# Twin-telescope laser radar turret

**Who needs it, and why**
- A field-sensing group at a research institute watches haze and small distant objects from roofs and masts. It assembles its own instruments, 12 a year, with parts made outside.
- It needs a pan-tilt turret, on a plinth, that points a sending and a receiving telescope together.

**What it must do**
- Clear aperture of at least 100 mm per telescope, at 1550 nm
- Lines of sight set parallel on the finished turret, ±2 mrad each, without opening a telescope
- Azimuth endless; elevation -5 to +85 degrees; 60 degrees/s on both
- Repeat a direction within 10 arcseconds
- Carry 2 kg of extra instruments that tilt with the telescopes
- A stop button or power cut must not let the head drop; the button also stops the laser
- Both axes locked for transport

**Limits**
- Height 850 mm at any tilt; head sweeps within a 380 mm radius; plinth 700 x 450 mm
- 65 kg complete
- 200 N straight down on its foremost or rearmost part, as when someone leans there, without damage
- IP54, -20 to +55 °C
- Fuses reachable while it is bolted down

**What it must fit**
- Mast heads, with the plinth left off: six M8 bolts on a 150 mm circle, two 6 mm dowels on that circle at 90 and 210 degrees from a bolt
- Supply: 48 V DC, 400 W continuous, 20 A peak, three-pole M17 plug
- Twelve-pole M17 plug: CAN, RS-485, two-channel stop circuit
- The group's laser and detector modules: 40 x 100 x 45 mm each, FC port, single-mode fibre of NA 0.14

**Cost**
- At most 45,000 euros each in parts and assembly, without the two modules

# The design

**Folding a 400 mm telescope**

The fibre decides the optics. To fill an aperture of 111 mm from a cone of NA 0.14, I need a focal length of 55.5 / 0.14 = 396 mm. A plain lens would make a tube at least that long, and the mount would have to let it swing. So I fold the light: two confocal off-axis paraboloids, of 110 and 18 mm focal length, narrow the beam 6.1 times to 18 mm, and a lens of 65 mm couples it to the fibre. The housing's body is then only 135 mm deep.

Mirrors, rail and back cover are all aluminium 6061-T6, so they grow together between -20 and +55 °C. The cover is the optical bench. It lands on metal pads, with soft foam between them for the seal, so no gasket sets the aim. The lens cell passes through the cover, and the fibre port on its outer end has 1 mm of adjustment each way, which is 1/397 = 2.5 mrad. The user sets the telescopes parallel from outside.

A sealed housing would work against this. Forty degrees of cooling makes 101 kPa x 40/293 = 14 kPa, and on the cover's 0.023 m² that is about 320 N, bending the bench. Each telescope therefore breathes through a desiccant plug that is changed from behind.

**Where the laser rides**

Laser and detector could sit in the pedestal, but endless azimuth would then need a two-channel fibre rotary joint. That is a costly part. On the tilting cradle they would add weight to balance and power leads to twist. I put them on the yoke, in a 176 mm canister behind its beam. Only electricity crosses the azimuth axis, through a slip ring with four 10 A ways and fourteen 2 A ways. Two fibres cross the elevation axis through its hollow shafts and twist by 90 degrees. The price is reach: the canister is the outermost thing that sweeps, at 336 mm.

**The yoke and the cradle**

A single post with a telescope on each side would be lighter, but each telescope would hang from one end of a shaft, and the pair would lose parallelism as it tilts. I take a U-shaped yoke with a shelf hung from two 12 mm cheeks, 3 mm clear of each arm. The transmitter stands 10 mm higher, on a second plate that also carries two circular levels. At 85 degrees the fibre bends behind the telescopes swing at a radius of 187 mm. The yoke's floor is 202 mm below the axis, which leaves 15 mm.

The shelf is pocketed to a 3 mm floor in front and cut right through behind, for mass and balance. Small steel plates on the telescopes' backs trim the rest.

**Two axes without gears**

Ten arcseconds is 4 µm at the telescopes' 88.5 mm offset. A geared drive with one arcminute of backlash misses that six times over, so both axes have frameless torque motors and 23-bit encoders, which resolve 0.15 arcseconds.

In elevation the worst load is the 2 kg with its centre at the shelf's front edge, 196 mm from the axis: 2 x 9.81 x 0.196 = 3.8 N m. The motor gives 4.5 N m continuously and 12 at peak. In azimuth I estimate 38 kg at a 0.2 m radius of gyration, or 1.5 kg m². The rated 10 N m then reaches 60 degrees/s in about 0.16 s.

The azimuth shaft turns in a back-to-back pair of 70 mm bearings below the motor and a floating one above, with 83 mm between centres. A 200 N lean on the canister's rear edge, 334 mm out, puts 67 / 0.083 = about 800 N on them, which is little beside the 6014's static rating of 31 kN. Their size comes from the hollow shaft, whose 45 mm bore takes the 29 mm slip ring and the stub that carries it. In elevation a pair of 40 mm bearings fixes the encoder side. The motor side floats by 1 mm each way, since a cradle 20 degrees warmer than the yoke is 0.18 mm longer.

**When the power goes, or someone leans**

A spring-applied brake of 6 N m holds the elevation against those 3.8 N m. Azimuth has no weight to hold and gets no brake. Solenoid bolts lock both axes at zero for transport. The stop circuit opens the safe-torque-off inputs of both drives and the laser's interlock; the brake is fed by its drive's output, which goes off too.

A 200 N lean on the shelf's front edge makes 200 x 0.18 = 36 N m. The brake slips and a steel arm lands on a rubber pad at 48 mm radius, with 750 N or 3 MPa. The arm sees about 83 MPa. The weak place is the clamp ring that carries the pads and also the encoder's coupling. Its six M4 screws are drawn to only 0.6 N m, since more would dish it. That is about 750 N each, so friction on the bearing's outer ring, at 32 mm radius, holds 6 x 750 x 0.15 x 0.032 = 22 N m of the 36. Were the countersunk heads to take the rest, the encoder's zero could shift. Two 4 mm dowels, 79 mm apart, therefore pin the ring to the encoder sleeve, in holes reamed through both together before the bearings go in. Without any friction the torque puts 36 / 0.079 = 456 N on each. With the pad's whole sideways push of 750 N on one of them, that one carries about 1,210 N, or 96 MPa in shear.

That is at rest. From level the brake first slips 8 degrees, which leaves about 4 J, and a 5 mm pad crushed flat at 750 N takes only 3.75. From 85 degrees it slips 93 degrees and leaves about 45 J, more than thicker pads could take. The axis needs a brake of at least 43 N m, which holds lean and load at any tilt, or else the stop needs a damper, and its parts a sum for impact.

At the canister the same 200 N acts up to 227 mm behind the joint. Two M6 bolts, 17 mm above its lower edge, take about 1,340 N each.

**Making twelve a year**

Cut from solid, the yoke would start as a 492 x 210 x 340 mm block of 95 kg, mostly chips. Cost decides for sand casting in A356. Pedestal, yoke, side covers and telescope housings are cast with thin walls, 5 mm in the yoke, and 2 mm of stock where they are machined. Casting asks for draft, rounded inside corners and a feed to each heavy place: a 30 mm web joins each bearing hub to the arm's rear wall, where a riser can stand. The side covers and housings have 1 to 1.5 degrees of draft. Pedestal and yoke have upright walls, from which a pattern would tear the sand, so their moulds are printed in sand and need no pattern. Turned seats, flanges and bearing sleeves are 6061-T6, the shafts 42CrMo4. Flat covers are laser-cut sheet, and the canister is spun. Both telescopes share every made piece, and one shaft drawing serves both sides.

Rain runs off the turning flange into a gutter 10 mm below the lip round the azimuth seal, and out through three drains. Covers have gaskets or O-rings.

**Order of work**

The azimuth spindle is built on the bench and lowered into the pedestal. The inlet board and azimuth drive sit on a hatch underneath. Fuses and most plugs are reached through a covered opening on each side of the pedestal. For the two tall power plugs the hatch is held 10 mm below its seat, and it comes out through the plinth's rear. The harness goes through the yoke before its floor closes. The cradle comes down between the arms, and the elevation cartridges slide in from outside. Fibres must pass the shafts before the telescopes go on, since their plugs are wider than the gap beside the housings.

**Check against the brief**

Met by size:
- aperture 111 mm against 100; adjustment ±2.5 mrad against 2
- endless azimuth; elevation -5 to +85 degrees
- height 746 mm of 850 at worst, with the shelf's edge up at 85 degrees; sweep 336 mm of 380; plinth 616 x 396 mm of 700 x 450
- M8 and dowel pattern, M17 sockets, module seats and FC ports
- fuses reachable in place; transport locks

Met by calculation:
- 60 degrees/s and the torque for the 2 kg load
- holding after a stop or power cut, 6 N m against 3.8; laser stopped by its interlock
- the 200 N lean on the canister: 1,340 N on a bolt that yields at 9,000
- supply: 6.5 A of rated motor current is 312 W, and modules, brake and electronics bring it to about 350 W of 400; the peak is 11 + 7 + 1.2 = 19.2 A of 20

The lean on the shelf stays open: 3 MPa on a pad, 83 MPa in the stop's arm and 96 MPa in a dowel leave out the landing. So does the fastening of the 2 kg load: the shelf has no holes for it yet, and the group must give their pattern. Mass is estimated at 51 to 58 kg against 65, to be weighed. To be tested: 10 arcseconds, IP54, the temperature range and the 200 N lean. In the heat I also watch the azimuth pair, whose aluminium seat grows 0.04 mm more than their rings by 55 °C, so that only the axial clamp holds them. At -20 °C it squeezes them by 0.05 mm instead; fit and preload must be worked out for both. The 45,000 euros are not costed; that takes quotes and assembly hours before release.

design.py (build123d, millimetres) builds the pieces and their assembly, and ends with product, the parts list, where each made piece names the folder of its shop programs. Its other words: bodies: what moves as one, the first standing still; joins: how the copies of a body hold; joints: a tree, each at 0 in the pose drawn; cables: drawn only; order: each copy with the way it comes from, and how far; show: about six seconds of the product at work; bends: pressed aside as the other moves; yearly: how many are made in a year; spec: the ratings, loads, sizes and flows of such a product; drives: what moves each axis; tools: tool points with their payload. Part 1 of 4:

FILE: design.py
"""Twin-telescope laser radar on a direct-drive pan-tilt mount, standing on its plinth."""

import math
from copy import deepcopy
from functools import cache

from build123d import *


# ---------------------------------------------------------------- workshop standards
PITCH = {2: 0.4, 2.5: 0.45, 3: 0.5, 4: 0.7, 5: 0.8, 6: 1, 8: 1.25, 12: 1.75}
CLEAR = {2: 2.4, 2.5: 2.9, 3: 3.4, 4: 4.5, 5: 5.5, 6: 6.6, 8: 9}
COUNTERBORE = {3: 6.5, 4: 8, 5: 10, 6: 11}
SINK = 2.24  # head of an ISO 10642 screw, in diameters
LEAD_IN, BREAK = 0.5, 0.3  # chamfer of turned edges and of bores; of other cut edges that a hand meets
SLIP, WIDE_SLIP = 0.04, 0.16  # play of a spigot, off the shaft; the wider one over 120 in a casting
TIGHT = 0.01  # k5 bearing journals; the rings are held against shoulders
STOCK, BLEND = 2, 2  # machining stock and inside radius of castings
GASKET_SHEET, GASKET = 1, 0.8  # as cut and as squeezed
FOAM_SHEET, FOAM = 1.5, 1  # closed-cell foam, as cut and as squeezed
CORD, CORD_SQUEEZED, CORD_GROOVE = 2, 1.6, 2.7  # O-rings
BASE_O_RING, HATCH_O_RING, TOP_O_RING, WINDOW_O_RING, CELL_O_RING = 164, 128, 188, 114, 22
NIP = 0.5  # a bearing cap presses on the outer rings alone: this gap to its housing stays open at any width of the pair
SLOT_TRAVEL = 1  # of two dowels, the second stands in a slot that points at the first


def tan(degrees):
    return math.tan(math.radians(degrees))


def polar(r, degrees):
    return r * math.cos(math.radians(degrees)), r * math.sin(math.radians(degrees))


def bolt_circle(count, d, start=0):
    return [polar(d / 2, start + 360 * k / count) for k in range(count)]


def grid(xs, ys):
    return [(x, y) for x in xs for y in ys]


def both(size, middle=0):
    return middle - size, middle + size


# ---------------------------------------------------------------- plinth
PLINTH_HALF, PLINTH_FOOT, PLINTH_H, PLINTH_SLOPE = 308, 198, 124, 23
BAND, BAND_GAP, BAND_RISE = 14, 5, 4
END_T = 3 * BAND + 2 * BAND_GAP
END_REBATE, END_WALL, END_FLOOR, END_POCKET_TOP = 4, 10, 5, 94
DECK = PLINTH_H - BAND_RISE
SHELL_T, SHELL_LEG = 3, 128  # the folds keep the brake's radius
HAND_HOLE = (190, 95)  # in the rear skirt: the way to the hatch
FRAME_HALF, FRAME_W, FRAME_T = PLINTH_HALF - END_T + END_REBATE, 200, 20
FRAME_SCREWS = [(y, DECK - SHELL_T - FRAME_T / 2) for y in (-80, 0, 80)]
FRAME_SCREW_GRIP = 14

# ---------------------------------------------------------------- pedestal; heights from its foot
FOOT_CIRCLE = 150
FOOT_BOLTS, FOOT_THREAD = bolt_circle(6, FOOT_CIRCLE), 14  # mounting face: 6 x M8 on 150, blind
BASE_DOWELS = [polar(FOOT_CIRCLE / 2, a) for a in (90, 210)]  # two dowels 6, which fit one way round only
BASE_D, BASE_T = 216, 10
BASE_TOP, BASE_GROOVE, TOP_GROOVE = 21, 12.5, 180.5  # the base's spigot, and the O-ring grooves at both ends
HATCH_D, HATCH_RECESS, HATCH_LOW, HATCH_SEAT, HATCH_GROOVE, HATCH_TOP = 132, 134, 1.5, 5.5, 7, 11
HATCH_PHASE, EAR_W, EAR_NOTCH = 30, 14, (71, 24)
HATCH_SCREWS = bolt_circle(3, FOOT_CIRCLE, HATCH_PHASE)
FOOT_D, FOOT_TOP = 218, 16
LOWER_D, UPPER_D = 184, 214
LOWER_WALL, LOWER_BORE, UPPER_WALL, TOP_BORE = 6, 168, 5, 192
LOWER_RIBS, LOWER_RIB_T, LOWER_PHASE = 8, 7, 11
HOOP_D, LOWER_HOOP, UPPER_HOOP = 260, (83, 109), (162, 179)
UPPER_RIBS, UPPER_RIB_T, UPPER_PHASE = 16, 4, 5
PEDESTAL_TOP, TOP_RING_D, TOP_RING = 196, 220, 202
SHOULDER = 102
BASE_SCREWS = bolt_circle(LOWER_RIBS, 180, LOWER_PHASE)
SEAT_SCREWS = bolt_circle(8, 179)
TOP_SCREWS = bolt_circle(8, 203, UPPER_PHASE)
PORT_ANGLES = [LOWER_PHASE + 360 / LOWER_RIBS * k for k in (1.5, 2.5)]  # connector pads in the two rear bays
PORT_R, PORT_Z, PORT_W, PORT_H, PORT_HOLE, PORT_T = 98, 44, 42, 44, 24, 2
PORT_SCREWS = grid(both(16), both(17))
SOCKET_D, SOCKET_PITCH = 17, 1  # M17 circular panel socket
SERVICE_ANGLES = [LOWER_PHASE + a for a in (0, 180)]  # a covered pad on each side
SERVICE_R, SERVICE_Z, SERVICE_W, SERVICE_H = 101, 52, 72, 50
SERVICE_WAY, SERVICE_SCREWS = (54, 32), grid((-31.5, 0, 31.5), both(20.5))  # fingers reach the fuses and plugs through it
EARTH_ANGLE, EARTH_INSIDE = 90, polar(76, 105)

# ---------------------------------------------------------------- azimuth drive
AZ_BEARING = AZ_D, AZ_OUT, AZ_W = 70, 110, 20  # 7014 and 6014
AZ_BORE, AZ_COLLAR, AZ_LIP = 45, 80, 100
PAIR_LOW = 68
PAIR_TOP = PAIR_LOW + 2 * AZ_W
SEAT_LOW, SEAT_TOP, SEAT_BODY, SEAT_FLANGE = PAIR_LOW - 5, PAIR_TOP + 2, 136, 190
CLAMP_SCREWS = bolt_circle(8, 124)  # drawn crosswise to 0.6 N m and locked: more would dish the motor seat under the stator
AZ_STATOR_D, AZ_GAP_D, AZ_STATOR_Z, AZ_STATOR_H = 160, 111, 118, 34
AZ_ROTOR_Z, AZ_ROTOR_H = AZ_STATOR_Z + 3, 28
AZ_STATOR_BOLTS, AZ_ROTOR_BOLTS = bolt_circle(8, 150, 22.5), bolt_circle(6, 90)
AZ_LEAD = polar(75, 45)  # the motor's lead passes both seats here
TOP_BEARING = 161
SEAL_IN, SEAL_OUT, SEAL_W = AZ_COLLAR, 100, 7  # DIN 3760 shaft seal
SEAL_Z = TOP_BEARING + AZ_W + 3
FLANGE_D, FLANGE_LOW, SHAFT_TOP, FLANGE_TOP = 140, SEAL_Z + SEAL_W + 2, 196, 205
MAZE_LIP_D, MAZE_LIP_TOP, MAZE_GAP = 107, 197, 1  # the fixed lip stands in a groove of the flange, packed with grease
GUTTER_D, GUTTER_FLOOR = 158, 187
GUTTER_DRAIN_D, GUTTER_DRAIN_Z, GUTTER_DRAIN_ANGLES = 5, GUTTER_FLOOR + 2, (0, 90, 180)  # the first drains the lock's hole too
TOP_PLAY, TOP_MOUTH, TOP_HEAD = 0.4, (194, 184, 186.5), (9, 2.5)  # the mouth takes the O-ring past the drains: its diameter and its lead-in
FLANGE_SPIGOT = (100, 4)
SHAFT_END_CIRCLE = (AZ_D + AZ_BORE) / 2
SHAFT_SCREWS, SHAFT_DOWEL = bolt_circle(6, SHAFT_END_CIRCLE), [polar(SHAFT_END_CIRCLE / 2, 30)]
YOKE_BOLTS, YOKE_DOWEL = bolt_circle(8, 120, 22.5), [polar(60, -90)]  # 8 x M6 on 120, spigot 100, one dowel
AZ_ENCODER_D, AZ_ENCODER_BORE, AZ_ENCODER_TOP, AZ_ENCODER_H = 104, 44, SEAT_LOW - 6, 12
AZ_ENCODER_SCREWS, ENCODER_SEAT_SCREWS = bolt_circle(3, 94, 50), bolt_circle(4, 123)  # no head hangs over a fuse or a plug
ENCODER_RIM_D, ENCODER_RIM_LOW = AZ_ENCODER_D + 6, AZ_ENCODER_TOP - 2.5  # the seat's rim centres the encoder's case round its hub
STUB_END, STUB_BORE, STUB_FLANGE = 48, 29, PAIR_LOW - 6
AZ_HUB_LOW = STUB_END - 2
SLIP_RING_SCREWS, SLIP_RING_LOW, SLIP_RING_PIN = bolt_circle(3, 36.5, 60), AZ_HUB_LOW - 3, 38
SLIP_RING_TOP = SLIP_RING_LOW + 65
GUARD_TOP, GUARD_WALL, GUARD_CUP_D, GUARD_FLOOR, GUARD_EYE = AZ_ENCODER_TOP - AZ_ENCODER_H, 2, 50, 3, 24
GUARD_SLOT, GUARD_LEAD, GUARD_LEAD_D = (4.4, 22), (0, -41), 10  # width and reach of the slot for the torque pin; the hole for the encoder's lead
HATCH_TURN = SERVICE_ANGLES[0] + 90  # the drive faces one service cover, the inlet board the other
DRIVE_SIZE, DRIVE_FOOT, DRIVE_SCREWS = (62, 36, 18), 4, grid(both(27), both(12))
AZ_DRIVE_Y = -37
INLET_SIZE, INLET_SCREWS, INLET_Y = (76, 34), grid(both(33), both(12)), 35
INLET_PLUGS = {"J1": (26, 0), "J2": (-26, 0), "J3": (-8, 0), "J4": (19, -12), "J5": (-19, -12), "J6": (0, -12)}
SPACER_H, SPACER_STUD, BOARD_T = 6, 6, 1.6

# ---------------------------------------------------------------- yoke; heights from its underside
YOKE_Z = DECK + FLANGE_TOP
ARM_IN, ARM_OUT, YOKE_HALF, KNEE, AXIS_Z, ARM_R = 197, 246, 105, 165, 248, 92
WALL, RIM, RIM_DEPTH = 5, 8, 12
TRAY_TOP, TRAY_HALF, HAUNCH_TOP, FLOOR_Z = 63, 171, 113, 46
GUSSET_Y, GUSSET_T, GUSSET_FOOT, GUSSET_TOP = (-50, 0, 50), 4, 176, 101
FLOOR_HALF, FLOOR_WIDE, FLOOR_T = 150, 97.5, 3
FLOOR_LAND, LEDGE, LEDGE_T = 10, 14.5, 12  # the plate bears on the land; foam lies on the rest of the ledge
DRAINS, DRAIN_D = grid(both(184), [FLOOR_Z + 2.5]), 6  # in the tray's rear wall, behind the gussets
FLOOR_SCREWS = [*grid((-141, -47, 47, 141), both(FLOOR_WIDE - FLOOR_LAND / 2)), *grid(both(FLOOR_HALF - FLOOR_LAND / 2), [0])]
YOKE_PAD_D, YOKE_PAD_TOP, YOKE_EYE = 146, 14, 60
HUB_FACE, HUB_D, SLEEVE_D = 209, 160, 92
HUB_MARGIN = 1  # the cutter that faces the hub keeps this far off the rim
HUB_FEED_W = 30  # a web as thick as the hub joins it to the arm's rear wall, where its riser stands
SLEEVE_SCREWS = bolt_circle(6, 142)
PLATE_Z, PLATE_SIZE, PLATE_T = 102, (150, 100), 6
PLATE_SCREWS = grid(both(66), both(41))
BOARD_SIZE, BOARD_SCREWS = (110, 70), grid(both(50), both(30))
SIGNAL_PLUGS = {"J1": (-38, -28), "J2": (-26, -28), "J3": (-11.5, -30), "J4": (7.5, -30), "J9": (23.5, -30), "J10": (37.5, -30),
                "J5": (-8, 30), "J6": (2, 30), "J7": (17, 30), "J8": (35, 30)}
ARM_WAY = (24, 22)  # cable way from the beam to each arm: diameter and height
BOLT_D, BOLT_NOSE, BOLT_BODY, BOLT_STROKE = 8, 14, (26, 26), 8  # transport bolts
AZ_BOLT, EL_BOLT = (88, 0), (68, -64)
BREATHER_AT = (-86, 119)

# ---------------------------------------------------------------- side covers; about the elevation axis
COVER_FLANGE, COVER_WALL, COVER_DRAFT = 3, 4, 1.5
DRUM_R, DRUM_H, DRUM_EDGE, DRUM_RIBS, DRUM_BOSS = 84, 50, 6, 12, 44
NECK_W, NECK_H = 90, 48
BOX_W, BOX_SIZE, BOX_Z, BOX_H, BOX_R, BOX_EDGE, BOX_RIB_PITCH = 190, 146, 86, 42, 9, 4, 50
RIB_RISE, RIB_ROOT, RIB_TIP = 3, 5.5, 3.5
ARM_TAPER = math.degrees(math.atan2(KNEE - AXIS_Z, YOKE_HALF) + math.acos(ARM_R / math.hypot(YOKE_HALF, KNEE - AXIS_Z)))
TAPER_SCREW = Vector(polar(ARM_R - RIM / 2, ARM_TAPER)) + Vector(polar(36, ARM_TAPER - 90))
COVER_SCREWS = [*(polar(ARM_R - RIM / 2, a) for a in range(15, 180, 30)), *grid(both(TAPER_SCREW.X), [TAPER_SCREW.Y]),
                *grid(both(YOKE_HALF - RIM / 2), [z - AXIS_Z for z in (11, 61, 111, 161)]), *grid(both(34), [RIM / 2 - AXIS_Z])]

# ---------------------------------------------------------------- elevation cartridges; stations from the middle plane
EL_BEARING = EL_D, EL_OUT, EL_W = 40, 68, 15  # 7008 and 6008
EL_BORE, EL_COLLAR, EL_LIP = 22, 47, 61
CHEEK_OUT, CHEEK_T = 194, 12
EL_FLANGE_D, EL_FLANGE_END, EL_SPIGOT = 76, 204, (32, 2.5)
CHEEK_SCREWS, CHEEK_DOWELS = bolt_circle(6, 60), bolt_circle(2, 60, 90)  # 6 x M5 on 60, two dowels
EL_SEAT = 208
EL_PAIR_END = EL_SEAT + 2 * EL_W
HUB_SEAT_D, HUB_END = 38, EL_PAIR_END + 12
KEY_W, KEY_L, KEY_SUNK, KEY_ANGLE = 6, 10, 3.5, 50  # DIN 6885 A 6 x 6
NUT_THREAD, NUT_PITCH, NUT_D, NUT_T = 35, 1.5, 52, 8  # lock nut KM7
EL_ENCODER_BORE, EL_ENCODER_D, EL_ENCODER_AT, EL_SHAFT_END = 30, 70, HUB_END + NUT_T + 1, 285
EL_ENCODER_END = EL_SHAFT_END - 6
FELT_AT, FELT_W, FELT_D = 199, 4, 84
SLEEVE_FLANGE_D, SLEEVE_FLANGE_END = 156, HUB_FACE + 7
EL_STATOR_D, EL_GAP_D, EL_STATOR_AT, EL_STATOR_H = 120, 80, 229, 30
EL_STATOR_BOLTS = bolt_circle(6, 111, 30)
EL_STATOR_END, EL_LEAD, EL_LEAD_D = EL_STATOR_AT + EL_STATOR_H, polar(51, -60), 8
BRAKE_D, BRAKE_AT, BRAKE_T, BRAKE_SCREWS, BRAKE_SEAT_T = 84, EL_STATOR_END + 5, 15, bolt_circle(6, 76), 4
BRAKE_KEY_W, BRAKE_KEY_L, BRAKE_KEY_SUNK = 4, 12, 2.5  # DIN 6885 A 4 x 4, as deep as the hollow shaft allows
RING_D, RING_END = 128, EL_PAIR_END + 6
RING_SCREWS = bolt_circle(6, 79)  # drawn crosswise to 0.6 N m and locked: more would dish the clamp ring and splay the coupling's pillars
RING_DOWELS = bolt_circle(2, 79, 90)  # they carry the stops' push; reamed through ring and sleeve together, so that both holes are round
ELEVATION, OVERRUN = (-5, 85), 3  # the switches trip 1.7 degrees past the range, the pads are met at the overrun
FINGER_W, FINGER_AT = 16, RING_END + 1
STOP_R, STOP_SIZE, PAD = 48, (20, 20, 14), (20, 12, 5)  # 200 N on the shelf's edge put 750 N, or 3 MPa, on a pad
STOP_SCREWS, STOP_DOWEL = grid(both(5), [4]), [(0, -5)]
CAM_BASE, CAM_TOP, CAM_MEETS = (24.5, 21), (28, 10), 15  # radius and half angle of the lobe; the roller's angle from it at the range's end
SWITCH_FACE, SWITCH_SIZE, SWITCH_SCREWS = 33, (12.8, 6.5, 5.8), [(x, 1.5) for x in both(3.25)]
ROLLER_AT, ROLLER_R = (-4.5, 5), 2  # along the switch, and off its face
COUPLING_T, COUPLING_W, COUPLING_EYE, COUPLING_ANGLE = 0.4, 10, 15, 270
COUPLING_IN, COUPLING_OUT = 23, 34  # radii of the ring that lies on the encoder's case
COUPLING_POSTS, COUPLING_TOP_SCREWS = grid([25], both(52)), grid(both(7), both(28))
PILLAR_THREAD, PILLAR_FLATS, PILLAR_H, PILLAR_STUD, PILLAR_TAPPED = 5, 8, EL_ENCODER_END - RING_END, 8, 10  # two hexagon spacers carry the coupling

# ---------------------------------------------------------------- canister behind the beam
CAN_X, CAN_Y, CAN_D = 20, 246, 176
CAN_TOP, CAN_T, CAN_EDGE = 155, 2, 10
CAN_FOOT, CAN_SHOULDER, CAN_DECK, CAN_NECK, CAN_WALL, CAN_DECK_T = 6, 34, 54, 90, 9, 3
CAN_ROOF, CAN_ROOM = CAN_SHOULDER - 4, CAN_D - 2 * CAN_WALL - 4
CAN_O_RING, CAN_GROOVE = (167, 2.5), (167.9, 48, 3.2)  # floor diameter, height and width
CAN_FLARE, CAN_CONE = 1, (42, 46)  # rim and screw holes pass the O-ring untouched; the cone leads it in
CAN_FACE, CAN_WAY = YOKE_HALF + 2, (18, 19)
CAN_GRIP = CAN_WALL + CAN_FACE - YOKE_HALF + 2 * WALL  # both walls at the joint
CAN_BOLTS, CAN_DOWELS = (grid(both(27, CAN_X), [z]) for z in (23, 12))
CAN_PLUG_D, CAN_PLUG_L, CAN_PLUG_Y = 12, 12, 81.5  # screw plugs close the driver's ways to the bolts
CAN_SCREW_ANGLES, CAN_SCREW_Z, CAN_SCREW_THREAD = range(0, 360, 60), CAN_SHOULDER + 4.5, 6.8
CAN_LID_T = 1.5
CAN_LID_SCREWS = [*(polar((CAN_D - CAN_WALL) / 2, a) for a in (-40, 20, 90, 160, 220)), *grid(both((CAN_NECK - CAN_WALL) / 2), [CAN_FACE + 22 - CAN_Y])]
MODULE_X, MODULE_SIZE, MODULE_SCREWS, DECK_WAY = 42, (40, 100, 45), grid(both(13), both(36)), 26  # laser and detector
MODULE_PLUG, MODULE_PORT = grid([0], both(20))

# ---------------------------------------------------------------- cradle; about the crossing of the axes
SHELF_TOP, SHELF_T, SHELF_FRONT, SHELF_SIDE_END, SHELF_BACK = -78, 12, -180, 110, 124
POCKET_COLUMNS, POCKET_R, POCKET_FLOOR = ((3, 86), (90, 174)), 4.5, 3  # corners keep the cutter's radius
FRONT_ROWS = ((-174, -99), (-95, -48))
REAR_ROWS = ((-18, 36), (48, 102))
CHEEK_FRONT, CHEEK_TOP, CHEEK_TOP_HALF = -130, 78, 58
SHELF_SCREWS_Y, SHELF_DOWELS_Y, CHEEK_DOWEL_DEPTH = (-110, -42, 26, 94), (-76, 60), 7
RISER_T, RISER_FRONT, RISER_X = 10, -170, (-181, -2)
SCOPE_X = 88.5
RISER_SCREWS = grid(both(52, -SCOPE_X), (-24, 42, 108))
BLOCK_AT, BLOCK_SIZE, BLOCK_EARS, BLOCK_EAR_T = (-75, -132), (73, 36, 14), 91, 5
BLOCK_SCREWS = [(x, 0) for x in both(41)]
LEVEL_X, LEVEL_D, LEVEL_H, LEVEL_SCREWS = 17, 33, 10, bolt_circle(3, 27, -90)

# ---------------------------------------------------------------- telescopes; heights from the housing's foot
SCOPE_Z, HOUSING_R, HOUSING_FRONT, HOUSING_DRAFT = 120, 86.5, -30, 1
HOUSING_BACK, HOUSING_WALL, HOUSING_FLOOR, FRONT_WALL, BACK_RIM, BACK_RIM_DEPTH = 105, 4, 6, 8, 11, 13
TOE_T, FRONT_TOE, BACK_TOE = 6, 12, 18
FOOT_SCREWS = grid((-77, -26, 26, 77), (HOUSING_FRONT - FRONT_TOE / 2, HOUSING_BACK + BACK_TOE - 6))
FOOT_DOWELS = [(0, HOUSING_FRONT - FRONT_TOE / 2), (0, HOUSING_BACK + BACK_TOE - 6)]
FIBRE_D, FIBRE_BEND = 2, 14  # the straight run from a plug's boot to the corner
FC_THREAD, FC_PITCH, FC_BARREL, FC_GRIP, FC_PLUG_L = 8, 0.75, 7, 6, 36  # FC connector, IEC 61754-13
FC_FERRULE, FC_REACH = 2.5, 7.5  # the ferrule, and how far behind the barrel's mouth the fibre ends
TUBE_D, TUBE_L, TUBE_BORE, TUBE_SPIGOT = 152, 49, 112, (124, 4)
TUBE_SCREWS, TUBE_GRIP = bolt_circle(6, 135), 10
NOSE_THREAD, NOSE_PITCH, NOSE_END = 126, 1, 60
WINDOW_D, WINDOW_T, WINDOW_AT = 118, 8, 58
BEZEL_D, BEZEL_STEP, BEZEL_FRONT_D, BEZEL_END, APERTURE = 144, 63, 132, 69, 111

# ---------------------------------------------------------------- optics and the telescopes' backs
# An off-axis pair of confocal paraboloids narrows the beam from 111 to 18; a lens of f 65 makes that a cone of NA 0.14, as a single-mode fibre takes
# The whole has a focal length of 397, so that 1 mm at the fibre port aims a telescope by 2.5 mrad
PRIMARY_F, SECONDARY_F, OFF_AXIS, PRIMARY_D = 110, 18, 92, 120
PRIMARY_VERTEX, PRIMARY_BACK, PRIMARY_PAD = 88, 96, 2
SHIM = (5, 10, 0.5)  # DIN 988, under the primary's pads: lapped on the interferometer until the two foci meet
SECONDARY_VERTEX = PRIMARY_VERTEX - PRIMARY_F + SECONDARY_F
PARENT_Z = SCOPE_Z - OFF_AXIS
BEAM_Z = PARENT_Z + 15
MIRROR_PADS, MIRROR_DOWELS = bolt_circle(3, 88, 30), bolt_circle(2, 88)
LIGHTENING = [(side * x, y, d) for x, y, d in ((0, 46, 20), (22, 41, 20), (0, 23, 20), (20, 17, 16), (0, 0, 20), (23, -4, 20), (0, -23, 20), (21, -27, 16), (39, -21, 16)) for side in (1, -1)[:1 + (x > 0)]]
RAIL_W, RAIL_LOW, RAIL_TOP, RAIL_FRONT, POST_W, POST_FRONT = 34, 18, 28, -19, 60, 94
SECONDARY_W, SECONDARY_H, SECONDARY_DOWEL_DEPTH = 24, 27, 5.5
SECONDARY_SCREW, SECONDARY_DOWELS = (grid(xs, [RAIL_FRONT + 5.5]) for xs in ([0], both(8)))
RAIL_SCREWS, RAIL_DOWELS = (grid(both(24), zs) for zs in ((24, 53), [38.5]))
CELL_D, CELL_HEAD_D, CELL_HOLE, CELL_FRONT, CELL_L, CELL_END_WALL = 26, 30, 26.1, 62, 62, 6  # its length puts the fibre's end at the focus, 62.3 behind the lens
LENS_D, LENS_T, LENS_EDGE, LENS_CURVE, FILTER_T = 22, 4, 2, 31.5, 2
FIBRE_PORT_THREAD, FIBRE_PORT, FIBRE_PORT_BORE = 8, (22, 8), 5
BACK_COVER_AT, BACK_COVER_T = HOUSING_BACK + GASKET, 5
BACK_FOAM_SHEET = 1.2  # closed-cell foam, soft enough for the screws to draw the cover down on its pads
BACK_R, BACK_SCREW_R, BACK_PAD_D = 84, 79, 6.5
BACK_SCREWS = [*((x, SCOPE_Z + z) for x, z in (polar(BACK_SCREW_R, a) for a in (0, 45, 90, 135, 180))), *grid(both(BACK_SCREW_R), (16, 68)), *grid((-52, 0, 52), [TOE_T + 5.5])]
BACK_DOWELS = grid(both(BACK_SCREW_R), [94])
DRYER_AT, DRYER_THREAD = (-52, 30), 16  # each telescope breathes through its dryer, so that no pressure bends the cover that carries the mirrors
DRYER_D, DRYER_L, DRYER_FLATS, DRYER_HEAD = 13, 30, 20, 5
DRYER_BORE, DRYER_MEMBRANE, DRYER_VENT = 10, 0.5, 2
WEIGHT_SIZE, WEIGHT_AT, WEIGHT_SCREWS = (48, 30, 3), (44, 90), [(x, 0) for x in both(16)]


# ================================================================ features
def up(points, z):
    return [Pos(x, y, z) for x, y in points]


def down(points, z):
    return [Pos(x, y, z) * Rot(180, 0, 0) for x, y in points]


def sideways(points, x, way):
    return [Pos(x, y, z) * Rot(0, 90 * way, 0) for y, z in points]


def forward(points, y):
    return [Pos(x, y, z) * Rot(90, 0, 0) for x, z in points]


def backward(points, y):
    return [Pos(x, y, z) * Rot(-90, 0, 0) for x, z in points]


def within(frames, places):
    return [frame * place for frame in frames for place in places]


def shifted(points, by):
    return [(x + by[0], y + by[1]) for x, y in points]


HANGING = (Align.CENTER, Align.CENTER, Align.MAX)
STANDING = (Align.CENTER, Align.CENTER, Align.MIN)


def drill(places, d, depth):
    with Locations(*places):
        Cylinder(d / 2, depth, align=HANGING, mode=Mode.SUBTRACT)


def sink(places, d, depth):
    """A 90 degree cone, d across at the face."""
    with Locations(*places):
        Cone(d / 2 - depth, d / 2, depth, align=HANGING, mode=Mode.SUBTRACT)


def bore(places, d, depth):
    drill(places, d, depth)
    sink(places, d + 2 * LEAD_IN, LEAD_IN)


def tap(places, size, depth):
    """A blind thread, with the tapping drill two pitches deeper."""
    drill(places, size, depth)
    drill(places, size - PITCH[size], depth + 2 * PITCH[size])


def ream(places, d, depth):
    """A blind dowel hole, drilled a little deeper than the reamer goes."""
    drill(places, d, depth)
    drill(places, d - 0.2, depth + 0.5)


def dowel_slot(place, d, depth):
    """It lies along the place's x."""
    with BuildSketch(Plane(place)) as slot:
        SlotCenterToCenter(SLOT_TRAVEL, d + SLIP)
    extrude(slot.sketch, -depth, mode=Mode.SUBTRACT)


def counterbore(places, size, depth, head):
    drill(places, CLEAR[size], depth)
    drill(places, COUNTERBORE[size], head)


def countersink(places, size, depth):
    drill(places, CLEAR[size], depth)
    sink(places, SINK * size, (SINK * size - CLEAR[size]) / 2)


def outline(profile):
    """(radius, z) corners of a turned section given as (diameter, z[, chamfer]); outside square corners get the lead-in."""
    profile = [row for k, row in enumerate(profile) if row[:2] != profile[k - 1][:2]]
    points = [Vector(p[0] / 2, p[1]) for p in profile]
    turning = sum(a.cross(b).Z for a, b in zip(points, points[1:] + points[:1]))
    corners = []
    for k, here in enumerate(points):
        before, after = (points[k - 1] - here).normalized(), (points[(k + 1) % len(points)] - here).normalized()
        square = here.X > 0 and abs(before.dot(after)) < 1e-6 and after.cross(before).Z * turning > 0
        size = profile[k][2] if len(profile[k]) > 2 else LEAD_IN * square
        corners += [here + before * size, here + after * size] if size else [here]
    return [(p.X, p.Y) for p in corners]


def polygon(plane, points, radius=0):
    with BuildSketch(plane) as sketch:
        Polygon(*points, align=None)
        if radius:
            fillet(sketch.vertices(), radius)
    return sketch.sketch


def rectangles(plane, spans, radius=0):
    """Rectangles given as ((x0, x1), (y0, y1))."""
    with BuildSketch(plane) as sketch:
        for (x0, x1), (y0, y1) in spans:
            with Locations(((x0 + x1) / 2, (y0 + y1) / 2)):
                RectangleRounded(abs(x1 - x0), abs(y1 - y0), radius) if radius else Rectangle(abs(x1 - x0), abs(y1 - y0))
    return sketch.sketch


def turn(profile, mode=Mode.ADD):
    revolve(polygon(Plane.XZ, outline(profile)), Axis.Z, mode=mode)


def ring(inside, outside, z0, z1, edge=LEAD_IN):
    return [(inside, z0, edge * (inside > 0)), (outside, z0, edge), (outside, z1, edge), (inside, z1, edge * (inside > 0))]


def block(xs, ys, zs, mode=Mode.ADD, radius=0):
    extrude(rectangles(Plane.XY.offset(min(zs)), [(xs, ys)], radius), abs(zs[1] - zs[0]), mode=mode)


def across(y):
    """The plane at y, drawn in x and z."""
    return Plane.XZ.offset(-y)


def inside_corners(part):
    """The sharp hollow edges of a casting."""
    normals = {}
    for face in part.faces():
        for edge in face.edges():
            normals.setdefault(edge, []).append(face.normal_at(edge @ 0.5))
    sharp = [(edge, n[0] - n[-1]) for edge, n in normals.items() if n[0].get_angle(n[-1]) > 25]
    return ShapeList(edge for edge, sideward in sharp if part.is_inside(edge @ 0.5 + sideward.normalized() / 5))


X, Y, Z = Vector(1, 0, 0), Vector(0, 1, 0), Vector(0, 0, 1)
FORE_AND_AFT = Rot(0, 0, 90)


# ================================================================ plinth
def plinth_outline(inset, low=0):
    foot = PLINTH_FOOT - inset / math.cos(math.radians(PLINTH_SLOPE))
    half = lambda z: foot - z * tan(PLINTH_SLOPE)
    return [(-half(low), low), (half(low), low), (half(PLINTH_H - inset), PLINTH_H - inset), (-half(PLINTH_H - inset), PLINTH_H - inset)]


SHELL_HALF = FRAME_HALF - 0.3


def hatch_way(z, play=0):
    """The opening that the hatch and its three ears pass"""
    with BuildSketch(Plane.XY.offset(z)) as way:
        Circle(HATCH_RECESS / 2 + play)
        with PolarLocations(EAR_NOTCH[0] / 2, len(HATCH_SCREWS), HATCH_PHASE):
            SlotCenterToCenter(EAR_NOTCH[0], EAR_NOTCH[1] + 2 * play)
    return way.sketch


def make_plinth_shell():
    corner, inner = (Vector(plinth_outline(inset)[2]) for inset in (BAND_RISE, BAND_RISE + SHELL_T))
    edge = corner + Vector(polar(SHELL_LEG, PLINTH_SLOPE - 90))
    half = [corner, edge, edge + Vector(polar(SHELL_T, PLINTH_SLOPE + 180)), inner]
    with BuildPart() as shell:
        with BuildSketch(Plane.YZ) as section:
            Polygon(*[(p.X, p.Y) for p in half], *[(-p.X, p.Y) for p in reversed(half)], align=None)
            fillet(section.vertices().group_by(Axis.Y)[-2], SHELL_T)
            fillet(section.vertices().group_by(Axis.Y)[-1], 2 * SHELL_T)
        extrude(amount=SHELL_HALF, both=True)
        drill(up(FOOT_BOLTS, DECK), CLEAR[8], SHELL_T)
        drill(up(BASE_DOWELS, DECK), CLEAR[6], SHELL_T)
        extrude(hatch_way(DECK, 0.5), -SHELL_T, mode=Mode.SUBTRACT)
        skirt = Plane((0, edge.X, edge.Y), x_dir=X, z_dir=(0, *polar(1, PLINTH_SLOPE)))
        extrude(rectangles(skirt, [(both(HAND_HOLE[0] / 2), both(HAND_HOLE[1]))], 10), 2 * SHELL_T, both=True, mode=Mode.SUBTRACT)
    return shell.part


def make_plinth_end():
    """Three bands and two grooves; it lies along +x from its inner face."""
    with BuildPart() as end:
        extrude(polygon(Plane.YZ, plinth_outline(BAND_RISE)), END_T, dir=X)
        for k in range(3):
            extrude(polygon(Plane.YZ.offset(k * (BAND + BAND_GAP)), plinth_outline(0)), BAND, dir=X)
        crests = end.faces().filter_by(lambda face: abs(face.bounding_box().size.X - BAND) < 0.01)
        chamfer(crests.edges().filter_by(Axis.X, reverse=True), BREAK)
        with BuildSketch(Plane.YZ) as toes:
            Polygon(*plinth_outline(0), align=None)
            chamfer(toes.vertices().group_by(Axis.Y)[0], LEAD_IN)
        extrude(amount=END_T, dir=X, mode=Mode.INTERSECT)
        with BuildSketch(Plane.YZ) as rebate:  # takes the shell's end
            Polygon(*plinth_outline(BAND_RISE - 0.3, -10), align=None)
            fillet(rebate.vertices().group_by(Axis.Y)[-1], 2 * SHELL_T + 0.3)
        extrude(amount=END_REBATE, dir=X, mode=Mode.SUBTRACT)
        (left, low), (right, _), *_ = plinth_outline(END_WALL, END_WALL - BAND_RISE)
        lean = (END_POCKET_TOP - low) * tan(PLINTH_SLOPE)
        pocket = [(left, low), (right, low), (right - lean, END_POCKET_TOP), (left + lean, END_POCKET_TOP)]
        extrude(polygon(Plane.YZ, pocket, 11), END_T - END_FLOOR, dir=X, mode=Mode.SUBTRACT)
        counterbore(sideways(FRAME_SCREWS, END_T, 1), 6, END_T, END_T - END_REBATE - FRAME_SCREW_GRIP)
    return end.part


def make_plinth_frame():
    top = DECK - SHELL_T
    with BuildPart() as frame:
        block(both(FRAME_HALF), both(FRAME_W / 2), (top - FRAME_T, top))
        bays = [((side * 95, side * (FRAME_HALF - 24)), ys) for side in (-1, 1) for ys in ((-90, -5), (5, 90))]
        extrude(rectangles(Plane.XY.offset(top), bays, 11), -FRAME_T + 3, mode=Mode.SUBTRACT)
        extrude(hatch_way(top, 0.5), -FRAME_T, mode=Mode.SUBTRACT)
        drill(up(FOOT_BOLTS, top), CLEAR[8], FRAME_T)
        ream(up(BASE_DOWELS, top), 6, 10)
        for side in (-1, 1):
            tap(sideways(FRAME_SCREWS, side * FRAME_HALF, side), 6, 13)
    return frame.part


# ================================================================ pedestal
def facing_out(angles, r, z):
    """Places on a drum, with x along it and y upward."""
    return [Rot(0, 0, a) * Pos(r, 0, z) * Rot(0, 90, 0) * Rot(0, 0, 90) for a in angles]


PORTS, SERVICE_PADS = facing_out(PORT_ANGLES, PORT_R, PORT_Z), facing_out(SERVICE_ANGLES, SERVICE_R, SERVICE_Z)
WALL_DRAINS, SEAT_DRAINS = (facing_out(GUTTER_DRAIN_ANGLES, d / 2, GUTTER_DRAIN_Z) for d in (UPPER_D + 2, TOP_BORE))


def service_way(pad, stock=0):
    return rectangles(Plane(pad).offset(stock), [(both(SERVICE_WAY[0] / 2 - stock), both(SERVICE_WAY[1] / 2 - stock))], 8 - stock)


def bays(section, count, rib, phase):
    """The rounded pockets between a drum's ribs, from their section as (diameter, z)."""
    with BuildPart() as bay:
        revolve(polygon(Plane.XZ, [(d / 2, z) for d, z in section]), Axis.Z, 360 / count)
        split(bisect_by=Plane.XZ.offset(-rib / 2), keep=Keep.BOTTOM)
        split(bisect_by=Plane.XZ.rotated((0, 0, 360 / count)).offset(rib / 2), keep=Keep.TOP)
        fillet(bay.edges(), BLEND)
    with PolarLocations(0, count, phase):
        add(bay.part, mode=Mode.SUBTRACT)


@cache
def pedestal_casting():
    foot, hoop, bore_, top_bore = FOOT_D + 2 * STOCK, HOOP_D + 2 * STOCK, LOWER_BORE - 2 * STOCK, TOP_BORE - 2 * STOCK
    lower_in, upper_in, skirt = LOWER_D - 2 * LOWER_WALL, UPPER_D - 2 * UPPER_WALL, HOOP_D - 10
    lower_crest, upper_crest, top = FOOT_D - 2, HOOP_D - 2, PEDESTAL_TOP + STOCK
    section = [(bore_, BASE_T - STOCK), (foot, BASE_T - STOCK), (foot, FOOT_TOP), (lower_crest, FOOT_TOP), (lower_crest, SHOULDER), (skirt, SHOULDER), (skirt, LOWER_HOOP[0]),
               (hoop, LOWER_HOOP[0]), (hoop, LOWER_HOOP[1]), (upper_crest, LOWER_HOOP[1]), (upper_crest, UPPER_HOOP[0]), (hoop, UPPER_HOOP[0]), (hoop, UPPER_HOOP[1]),
               (upper_crest, UPPER_HOOP[1]), (TOP_RING_D, PEDESTAL_TOP), (TOP_RING_D, top), (top_bore, top), (top_bore, PEDESTAL_TOP - 16), (upper_in, PEDESTAL_TOP - 26),
               (upper_in, SHOULDER + STOCK), (bore_, SHOULDER + STOCK), (bore_, SHOULDER - 8), (lower_in, SHOULDER - 16), (lower_in, BASE_T + 16), (bore_, BASE_T + 9)]
    with BuildPart() as casting:
        with BuildSketch(Plane.XZ) as wall:
            Polygon(*[(d / 2, z) for d, z in section], align=None)
            roots = [(skirt, SHOULDER), (upper_in, PEDESTAL_TOP - 26), (upper_in, SHOULDER + STOCK), (lower_in, SHOULDER - 16), (lower_in, BASE_T + 16)]
            fillet([wall.vertices().sort_by_distance((d / 2, z))[0] for d, z in roots], 3)
        revolve(axis=Axis.Z)
        bays([(LOWER_D, FOOT_TOP), (foot + 10, FOOT_TOP), (foot + 10, SHOULDER), (UPPER_D - 2, SHOULDER), (LOWER_D, SHOULDER - 14)], LOWER_RIBS, LOWER_RIB_T, LOWER_PHASE)
        for z0, z1 in ((LOWER_HOOP[1], UPPER_HOOP[0]), (UPPER_HOOP[1], top + 5)):
            bays([(UPPER_D, z0), (hoop + 10, z0), (hoop + 10, z1), (UPPER_D, z1)], UPPER_RIBS, UPPER_RIB_T, UPPER_PHASE)
        for port in PORTS:
            extrude(rectangles(Plane(port).offset(STOCK), [(both(PORT_W / 2), both(PORT_H / 2))], 5), LOWER_D / 2 - LOWER_WALL - PORT_R - STOCK + 2)
            fillet(casting.edges(Select.NEW).filter_by(lambda edge: (edge @ 0.5).cross(Z).length > LOWER_D / 2 - 1), BLEND)
        drill(within(PORTS, [Pos(0, 0, STOCK)]), PORT_HOLE - 2 * STOCK, 18)
        for pad in SERVICE_PADS:
            extrude(rectangles(Plane(pad).offset(-BLEND), [(both(SERVICE_W / 2), (FOOT_TOP - SERVICE_Z, LOWER_HOOP[0] - SERVICE_Z))]), FOOT_D / 2 - SERVICE_R + BLEND, mode=Mode.SUBTRACT)
            plan = rectangles(Plane(pad).offset(STOCK), [(both(SERVICE_W / 2), both(SERVICE_H / 2))], 5)
            add(extrude(plan, -SERVICE_R / 3, mode=Mode.PRIVATE) - turned(ring(0, lower_in + 2, 0, SHOULDER, 0)))
            fillet(casting.edges(Select.NEW).filter_by(lambda edge: abs((edge @ 0.5).cross(Z).length - LOWER_D / 2) < 0.1), BLEND)
            extrude(service_way(pad, STOCK), -SERVICE_R / 3, mode=Mode.SUBTRACT)
    return casting.part


PEDESTAL_CUTS = [  # what the lathe takes off the casting
    ring(0, 300, BASE_T - 5, BASE_T, 0), ring(FOOT_D, 300, BASE_T, FOOT_TOP + 1, 0), ring(HOOP_D, 300, LOWER_HOOP[0] - 1, UPPER_HOOP[1] + 1, 0),
    [(0, BASE_T), (LOWER_BORE + 2, BASE_T), (LOWER_BORE, BASE_T + 2), (LOWER_BORE, SHOULDER - LEAD_IN), (LOWER_BORE + 2 * LEAD_IN, SHOULDER), (TOP_BORE, SHOULDER, 0),
     (TOP_BORE, TOP_MOUTH[1]), (TOP_MOUTH[0], TOP_MOUTH[2]), (TOP_MOUTH[0], PEDESTAL_TOP - LEAD_IN), (TOP_MOUTH[0] + 2 * LEAD_IN, PEDESTAL_TOP), (300, PEDESTAL_TOP),
     (300, PEDESTAL_TOP + 5), (0, PEDESTAL_TOP + 5)]]


def make_pedestal():
    with BuildPart() as pedestal:
        add(pedestal_casting())
        for cut in PEDESTAL_CUTS:
            turn(cut, Mode.SUBTRACT)
        tap(down(BASE_SCREWS, BASE_T), 5, 9)
        tap(up(SEAT_SCREWS, SHOULDER), 5, 10)
        tap(up(TOP_SCREWS, PEDESTAL_TOP), 4, 8)
        with Locations(*PORTS):
            Box(PORT_W + 2, PORT_H + 2, 2 * STOCK, align=STANDING, mode=Mode.SUBTRACT)
        drill(PORTS, PORT_HOLE, 16)
        tap(within(PORTS, up(PORT_SCREWS, 0)), 3, 7)
        with Locations(*SERVICE_PADS):
            Box(SERVICE_W + 2, SERVICE_H + 2, 2 * STOCK, align=STANDING, mode=Mode.SUBTRACT)
        for pad in SERVICE_PADS:
            extrude(service_way(pad), -SERVICE_R / 3, mode=Mode.SUBTRACT)
        tap(within(SERVICE_PADS, up(SERVICE_SCREWS, 0)), 3, 7)
        drill(WALL_DRAINS, GUTTER_DRAIN_D, (UPPER_D - TOP_BORE) / 2 + 2)
    return deepcopy(pedestal.part)


def o_ring_groove(bore_d, z, play=WIDE_SLIP):
    """Part of a spigot's section, from below."""
    spigot, floor = bore_d - play, bore_d - 2 * CORD_SQUEEZED
    return [(spigot, z, 0), (floor, z), (floor, z + CORD_GROOVE), (spigot, z + CORD_GROOVE, 0)]


BASE_PLATE = [(HATCH_RECESS, 0), (BASE_D, 0, 1), (BASE_D, BASE_T), (LOWER_BORE - WIDE_SLIP, BASE_T), *o_ring_groove(LOWER_BORE, BASE_GROOVE), (LOWER_BORE - WIDE_SLIP, BASE_TOP),
              (HATCH_D, BASE_TOP), (HATCH_D, HATCH_SEAT + 1), (HATCH_RECESS, HATCH_SEAT)]
HATCH = [(0, HATCH_SEAT), (HATCH_D - WIDE_SLIP, HATCH_SEAT, 0), *o_ring_groove(HATCH_D, HATCH_GROOVE), (HATCH_D - WIDE_SLIP, HATCH_TOP), (0, HATCH_TOP)]
ON_HATCH = Rot(0, 0, HATCH_TURN)
EARTH_POST = Rot(0, 0, EARTH_ANGLE) * Pos(BASE_D / 2, 0, BASE_T / 2) * Rot(0, 90, 0)


def make_base_plate():
    with BuildPart() as plate:
        turn(BASE_PLATE)
        extrude(hatch_way(0), HATCH_SEAT, mode=Mode.SUBTRACT)
        tap(down(FOOT_BOLTS, 0), 8, FOOT_THREAD)
        ream(down(BASE_DOWELS, 0), 6, 9)
        tap(down(HATCH_SCREWS, HATCH_SEAT), 4, 7.5)
        counterbore(down(BASE_SCREWS, 0), 5, BASE_T, 5.5)
        tap(up([EARTH_INSIDE], BASE_TOP), 4, 7.5)
        tap([EARTH_POST], 4, 8)
    return plate.part


def make_hatch():
    """Carries the inlet board and the azimuth drive, whose leads are plugged through the service covers.
    A puller screws into its middle, and holds it 10 below its seat for the two tall power plugs, whose leads have that slack"""
    core = HATCH_RECESS / 2 - 0.2
    with BuildPart() as hatch:
        with BuildSketch(Plane.XY.offset(HATCH_LOW)) as plan:
            Circle(core)
            with PolarLocations(FOOT_CIRCLE / 4, len(HATCH_SCREWS), HATCH_PHASE):
                SlotCenterToCenter(FOOT_CIRCLE / 2, EAR_W)
            fillet([v for v in plan.vertices() if abs(math.hypot(v.X, v.Y) - core) < 0.01 and abs(v.Y) > 1], 4.5)
        extrude(amount=HATCH_SEAT - HATCH_LOW)
        turn(HATCH)
        countersink(down(HATCH_SCREWS, HATCH_LOW), 4, HATCH_SEAT - HATCH_LOW)
        tap(within([ON_HATCH], up([*shifted(DRIVE_SCREWS, (0, AZ_DRIVE_Y)), *shifted(INLET_SCREWS, (0, INLET_Y))], HATCH_TOP)), 3, 6.8)
        tap(down([(0, 0)], HATCH_LOW), 4, 6)
    return hatch.part


def port_plate(thick, hole):
    with BuildPart() as plate:
        block(both(PORT_W / 2), both(PORT_H / 2), (0, thick), radius=5)
        drill(up(PORT_SCREWS, thick), CLEAR[3], thick)
        drill(up([(0, 0)], thick), hole, thick)
    return plate.part


def make_connector_plate():
    return port_plate(PORT_T, SOCKET_D + 0.2)


def make_port_gasket():
    return port_plate(GASKET_SHEET, PORT_HOLE)


def service_plate(thick):
    with BuildPart() as plate:
        block(both(SERVICE_W / 2), both(SERVICE_H / 2), (0, thick), radius=5)
        drill(up(SERVICE_SCREWS, thick), CLEAR[3], thick)
    return plate.part


def make_service_cover():
    return service_plate(PORT_T)


def make_service_gasket():
    with BuildPart() as gasket:
        add(service_plate(GASKET_SHEET))
        extrude(service_way(Pos(0, 0, 0)), GASKET_SHEET, mode=Mode.SUBTRACT)
    return gasket.part


# ================================================================ azimuth drive
BEARING_SEAT = [(AZ_LIP, SEAT_LOW), (SEAT_BODY, SEAT_LOW), (SEAT_BODY, SHOULDER - 4), (LOWER_BORE - WIDE_SLIP, SHOULDER - 4), (LOWER_BORE - WIDE_SLIP, SHOULDER), (SEAT_FLANGE, SHOULDER),
                (SEAT_FLANGE, SEAT_TOP), (AZ_OUT, SEAT_TOP, 1), (AZ_OUT, PAIR_LOW), (AZ_LIP, PAIR_LOW)]
MOTOR_SEAT = [(AZ_LIP, PAIR_TOP), (AZ_OUT - SLIP, PAIR_TOP), (AZ_OUT - SLIP, SEAT_TOP + NIP), (AZ_STATOR_D + 6, SEAT_TOP + NIP), (AZ_STATOR_D + 6, AZ_STATOR_Z + 3),
              (AZ_STATOR_D, AZ_STATOR_Z + 3), (AZ_STATOR_D, AZ_STATOR_Z), (AZ_LIP, AZ_STATOR_Z)]
TOP_SEAT = [(AZ_OUT, TOP_BEARING - 1, 1), (AZ_OUT + 12, TOP_BEARING - 1), (AZ_OUT + 12, TOP_GROOVE - 1.5), (TOP_BORE - TOP_PLAY, TOP_GROOVE - 1.5), *o_ring_groove(TOP_BORE, TOP_GROOVE, TOP_PLAY),
            (TOP_BORE - TOP_PLAY, PEDESTAL_TOP), (TOP_RING_D, PEDESTAL_TOP), (TOP_RING_D, TOP_RING), (GUTTER_D, TOP_RING), (GUTTER_D, MAZE_LIP_TOP), (SEAL_OUT, MAZE_LIP_TOP), (SEAL_OUT, SEAL_Z),
            (SEAL_OUT - 6, SEAL_Z), (SEAL_OUT - 6, SEAL_Z - 2), (AZ_OUT, SEAL_Z - 2)]
GUTTER = ring(MAZE_LIP_D, GUTTER_D, GUTTER_FLOOR, MAZE_LIP_TOP, 0)
MAZE_GROOVE = ring(SEAL_OUT - 2 * MAZE_GAP, MAZE_LIP_D + 2 * MAZE_GAP, FLANGE_LOW, MAZE_LIP_TOP + MAZE_GAP, 0)
ENCODER_SEAT = [(AZ_COLLAR + 4, AZ_ENCODER_TOP), (AZ_ENCODER_D, AZ_ENCODER_TOP), (AZ_ENCODER_D, ENCODER_RIM_LOW), (ENCODER_RIM_D, ENCODER_RIM_LOW), (ENCODER_RIM_D, AZ_ENCODER_TOP),
                (SEAT_BODY, AZ_ENCODER_TOP), (SEAT_BODY, SEAT_LOW), (AZ_LIP - SLIP, SEAT_LOW), (AZ_LIP - SLIP, SEAT_LOW + 3), (AZ_COLLAR + 4, SEAT_LOW + 3)]
SHAFT_LOW = PAIR_LOW + 0.5  # short of the rings, so that the stub presses them

AZIMUTH_SHAFT = [(AZ_BORE, SHAFT_LOW), (AZ_D + TIGHT, SHAFT_LOW, 1), (AZ_D + TIGHT, PAIR_TOP), (AZ_COLLAR - SLIP, PAIR_TOP), (AZ_COLLAR - SLIP, AZ_ROTOR_Z - 8), (AZ_LIP - 2, AZ_ROTOR_Z - 8),
                 (AZ_LIP - 2, AZ_ROTOR_Z), (AZ_COLLAR - SLIP, AZ_ROTOR_Z), (AZ_COLLAR - SLIP, TOP_BEARING), (AZ_D + TIGHT, TOP_BEARING), (AZ_D + TIGHT, TOP_BEARING + AZ_W - 0.5, 0),
                 (AZ_D - SLIP, TOP_BEARING + AZ_W - 0.5), (AZ_D - SLIP, SHAFT_TOP, 1), (AZ_BORE, SHAFT_TOP)]
SEAL_SLEEVE = ring(AZ_D, SEAL_IN, TOP_BEARING + AZ_W, FLANGE_LOW - 0.3)
OUTPUT_FLANGE = [(AZ_BORE, SHAFT_TOP), (AZ_D, SHAFT_TOP), (AZ_D, FLANGE_LOW), (FLANGE_D, FLANGE_LOW), (FLANGE_D, FLANGE_TOP), (FLANGE_SPIGOT[0] - SLIP, FLANGE_TOP),
                 (FLANGE_SPIGOT[0] - SLIP, FLANGE_TOP + FLANGE_SPIGOT[1]), (AZ_BORE, FLANGE_TOP + FLANGE_SPIGOT[1], 2)]
GUARD_LOW, GUARD_PILOT = SLIP_RING_PIN - GUARD_FLOOR / 2, AZ_ENCODER_D + 0.2
GUARD = [(GUARD_EYE, GUARD_LOW), (GUARD_CUP_D, GUARD_LOW), (GUARD_CUP_D, GUARD_TOP - GUARD_WALL), (AZ_ENCODER_D + 2 * GUARD_WALL, GUARD_TOP - GUARD_WALL), (AZ_ENCODER_D + 2 * GUARD_WALL, GUARD_TOP + 3),
         (GUARD_PILOT, GUARD_TOP + 3), (GUARD_PILOT, GUARD_TOP), (GUARD_CUP_D - 2 * GUARD_WALL, GUARD_TOP), (GUARD_CUP_D - 2 * GUARD_WALL, GUARD_LOW + GUARD_FLOOR), (GUARD_EYE, GUARD_LOW + GUARD_FLOOR)]
ENCODER_STUB = [(STUB_BORE, STUB_END), (AZ_ENCODER_BORE - SLIP, STUB_END), (AZ_ENCODER_BORE - SLIP, AZ_ENCODER_TOP), (AZ_ENCODER_BORE + 4, AZ_ENCODER_TOP), (AZ_ENCODER_BORE + 4, STUB_FLANGE),
                (AZ_COLLAR, STUB_FLANGE), (AZ_COLLAR, PAIR_LOW), (AZ_BORE - SLIP, PAIR_LOW), (AZ_BORE - SLIP, PAIR_LOW + 3), (STUB_BORE, PAIR_LOW + 3)]


def make_bearing_seat():
    with BuildPart() as seat:
        turn(BEARING_SEAT)
        drill(up(SEAT_SCREWS, SEAT_TOP), CLEAR[5], SEAT_TOP - SHOULDER)
        drill(up([AZ_LEAD], SEAT_TOP), 9, 12)
        tap(up(CLAMP_SCREWS, SEAT_TOP), 4, 10)
        tap(down(ENCODER_SEAT_SCREWS, SEAT_LOW), 4, 8)
    return seat.part


def make_motor_seat():
    """Clamps the upper outer ring of the pair and carries the stator."""
    with BuildPart() as seat:
        turn(MOTOR_SEAT)
        counterbore(up(CLAMP_SCREWS, AZ_STATOR_Z), 4, AZ_STATOR_Z - SEAT_TOP, 4.5)
        drill(up(AZ_STATOR_BOLTS, AZ_STATOR_Z), 4, AZ_STATOR_Z - SEAT_TOP)
        drill(up([AZ_LEAD], AZ_STATOR_Z), 8, AZ_STATOR_Z - SEAT_TOP)
    return seat.part


def make_top_seat():
    """Holds the floating bearing, which centres it before its screws are tightened. Water runs off the flange into its gutter, below the lip round the seal, and out by the drains."""
    with BuildPart() as seat:
        turn(TOP_SEAT)
        turn(GUTTER, Mode.SUBTRACT)
        drill(up(TOP_SCREWS, TOP_RING), CLEAR[4], TOP_RING - PEDESTAL_TOP)
        drill(up(TOP_SCREWS, TOP_RING), *TOP_HEAD)
        drill(up([AZ_BOLT], TOP_RING), BOLT_D + 0.5, TOP_RING - GUTTER_DRAIN_Z - 1)
        drill(SEAT_DRAINS, GUTTER_DRAIN_D, (TOP_BORE - GUTTER_D) / 2 + 2)
    return seat.part


def make_encoder_seat():
    with BuildPart() as seat:
        turn(ENCODER_SEAT)
        drill(down(ENCODER_SEAT_SCREWS, AZ_ENCODER_TOP), CLEAR[4], SEAT_LOW - AZ_ENCODER_TOP)
        drill(down(AZ_ENCODER_SCREWS, AZ_ENCODER_TOP), 3, SEAT_LOW + 3 - AZ_ENCODER_TOP)
    return seat.part


def make_azimuth_shaft():
    with BuildPart() as shaft:
        turn(AZIMUTH_SHAFT)
        tap(up(SHAFT_SCREWS, SHAFT_TOP), 5, 10.5)
        ream(up(SHAFT_DOWEL, SHAFT_TOP), 4, 7)
        tap(down(SHAFT_SCREWS, SHAFT_LOW), 4, 11)
        drill(up(AZ_ROTOR_BOLTS, AZ_ROTOR_Z), 4, 8)
    return shaft.part


def make_seal_sleeve():
    """Bonded to the shaft against the top bearing's inner ring; the lip seal runs on its ground face."""
    with BuildPart() as sleeve:
        turn(SEAL_SLEEVE)
    return sleeve.part


def make_output_flange():
    """Its rim hangs over the top seat's lip, as the turning half of the labyrinth."""
    top = FLANGE_TOP + FLANGE_SPIGOT[1]
    with BuildPart() as flange:
        turn(OUTPUT_FLANGE)
        turn(MAZE_GROOVE, Mode.SUBTRACT)
        counterbore(up(SHAFT_SCREWS, top), 5, top - SHAFT_TOP, 6)
        drill(up(SHAFT_DOWEL, top), 4, top - SHAFT_TOP)
        drill(up(YOKE_BOLTS, FLANGE_TOP), 6, FLANGE_TOP - FLANGE_LOW)
        ream(up(YOKE_DOWEL, FLANGE_TOP), 6, 8)
    return flange.part


def make_encoder_stub():
    """Its flange is the pressure ring of the pair; it carries the encoder's disc and the slip ring's rotor."""
    with BuildPart() as stub:
        turn(ENCODER_STUB)
        drill(down(SHAFT_SCREWS, STUB_FLANGE), CLEAR[4], PAIR_LOW - STUB_FLANGE)
        tap(down(SLIP_RING_SCREWS, STUB_END), 3, 6)
    return stub.part


def make_guard():
    """Keeps the leads off all that turns, and takes the slip ring's torque pin in the slot of its floor."""
    with BuildPart() as guard:
        turn(GUARD)
        with BuildSketch(Plane.XY.offset(GUARD_LOW)):
            with Locations((GUARD_SLOT[1] / 2, 0)):
                SlotOverall(GUARD_SLOT[1], GUARD_SLOT[0])
        extrude(amount=GUARD_FLOOR, mode=Mode.SUBTRACT)
        drill(up(AZ_ENCODER_SCREWS, GUARD_TOP), CLEAR[3], GUARD_WALL)
        drill(within([ON_HATCH], up([GUARD_LEAD], GUARD_TOP)), GUARD_LEAD_D, GUARD_WALL)
    return guard.part


# ================================================================ yoke
ARMS = {side: Location(Plane((0, 0, AXIS_Z), x_dir=(0, side, 0), z_dir=(side, 0, 0))) for side in (-1, 1)}
PLATE_BOSSES = shifted(PLATE_SCREWS, (0, PLATE_Z - AXIS_Z))


def arm_outline(plane, inset=0, radius=0):
    """An arm from the side, about the elevation axis: upright to the knee, then tangent to the round top."""
    half = [(YOKE_HALF - inset, inset - AXIS_Z), (YOKE_HALF - inset, KNEE - AXIS_Z - inset * tan(ARM_TAPER / 2)), polar(ARM_R - inset, ARM_TAPER)]
    with BuildSketch(plane) as sketch:
        with BuildLine():
            Polyline(*[(-x, y) for x, y in reversed(half)], *half)
            ThreePointArc(half[-1], (0, ARM_R - inset), (-half[-1][0], half[-1][1]))
        make_face()
        if radius:
            fillet(sketch.vertices().group_by(Axis.Y)[0], radius)
    return sketch.sketch


def hub_feed(side):
    along, aside = Vector(polar(ARM_R - WALL / 2, ARM_TAPER)), Vector(polar(HUB_FEED_W / 2, ARM_TAPER + 90))
    return [(side * p.X, p.Y) for p in (-aside, along - aside, along + aside, aside)][::side]


def floor_span(inset):
    return both(FLOOR_HALF - inset), both(FLOOR_WIDE - inset)
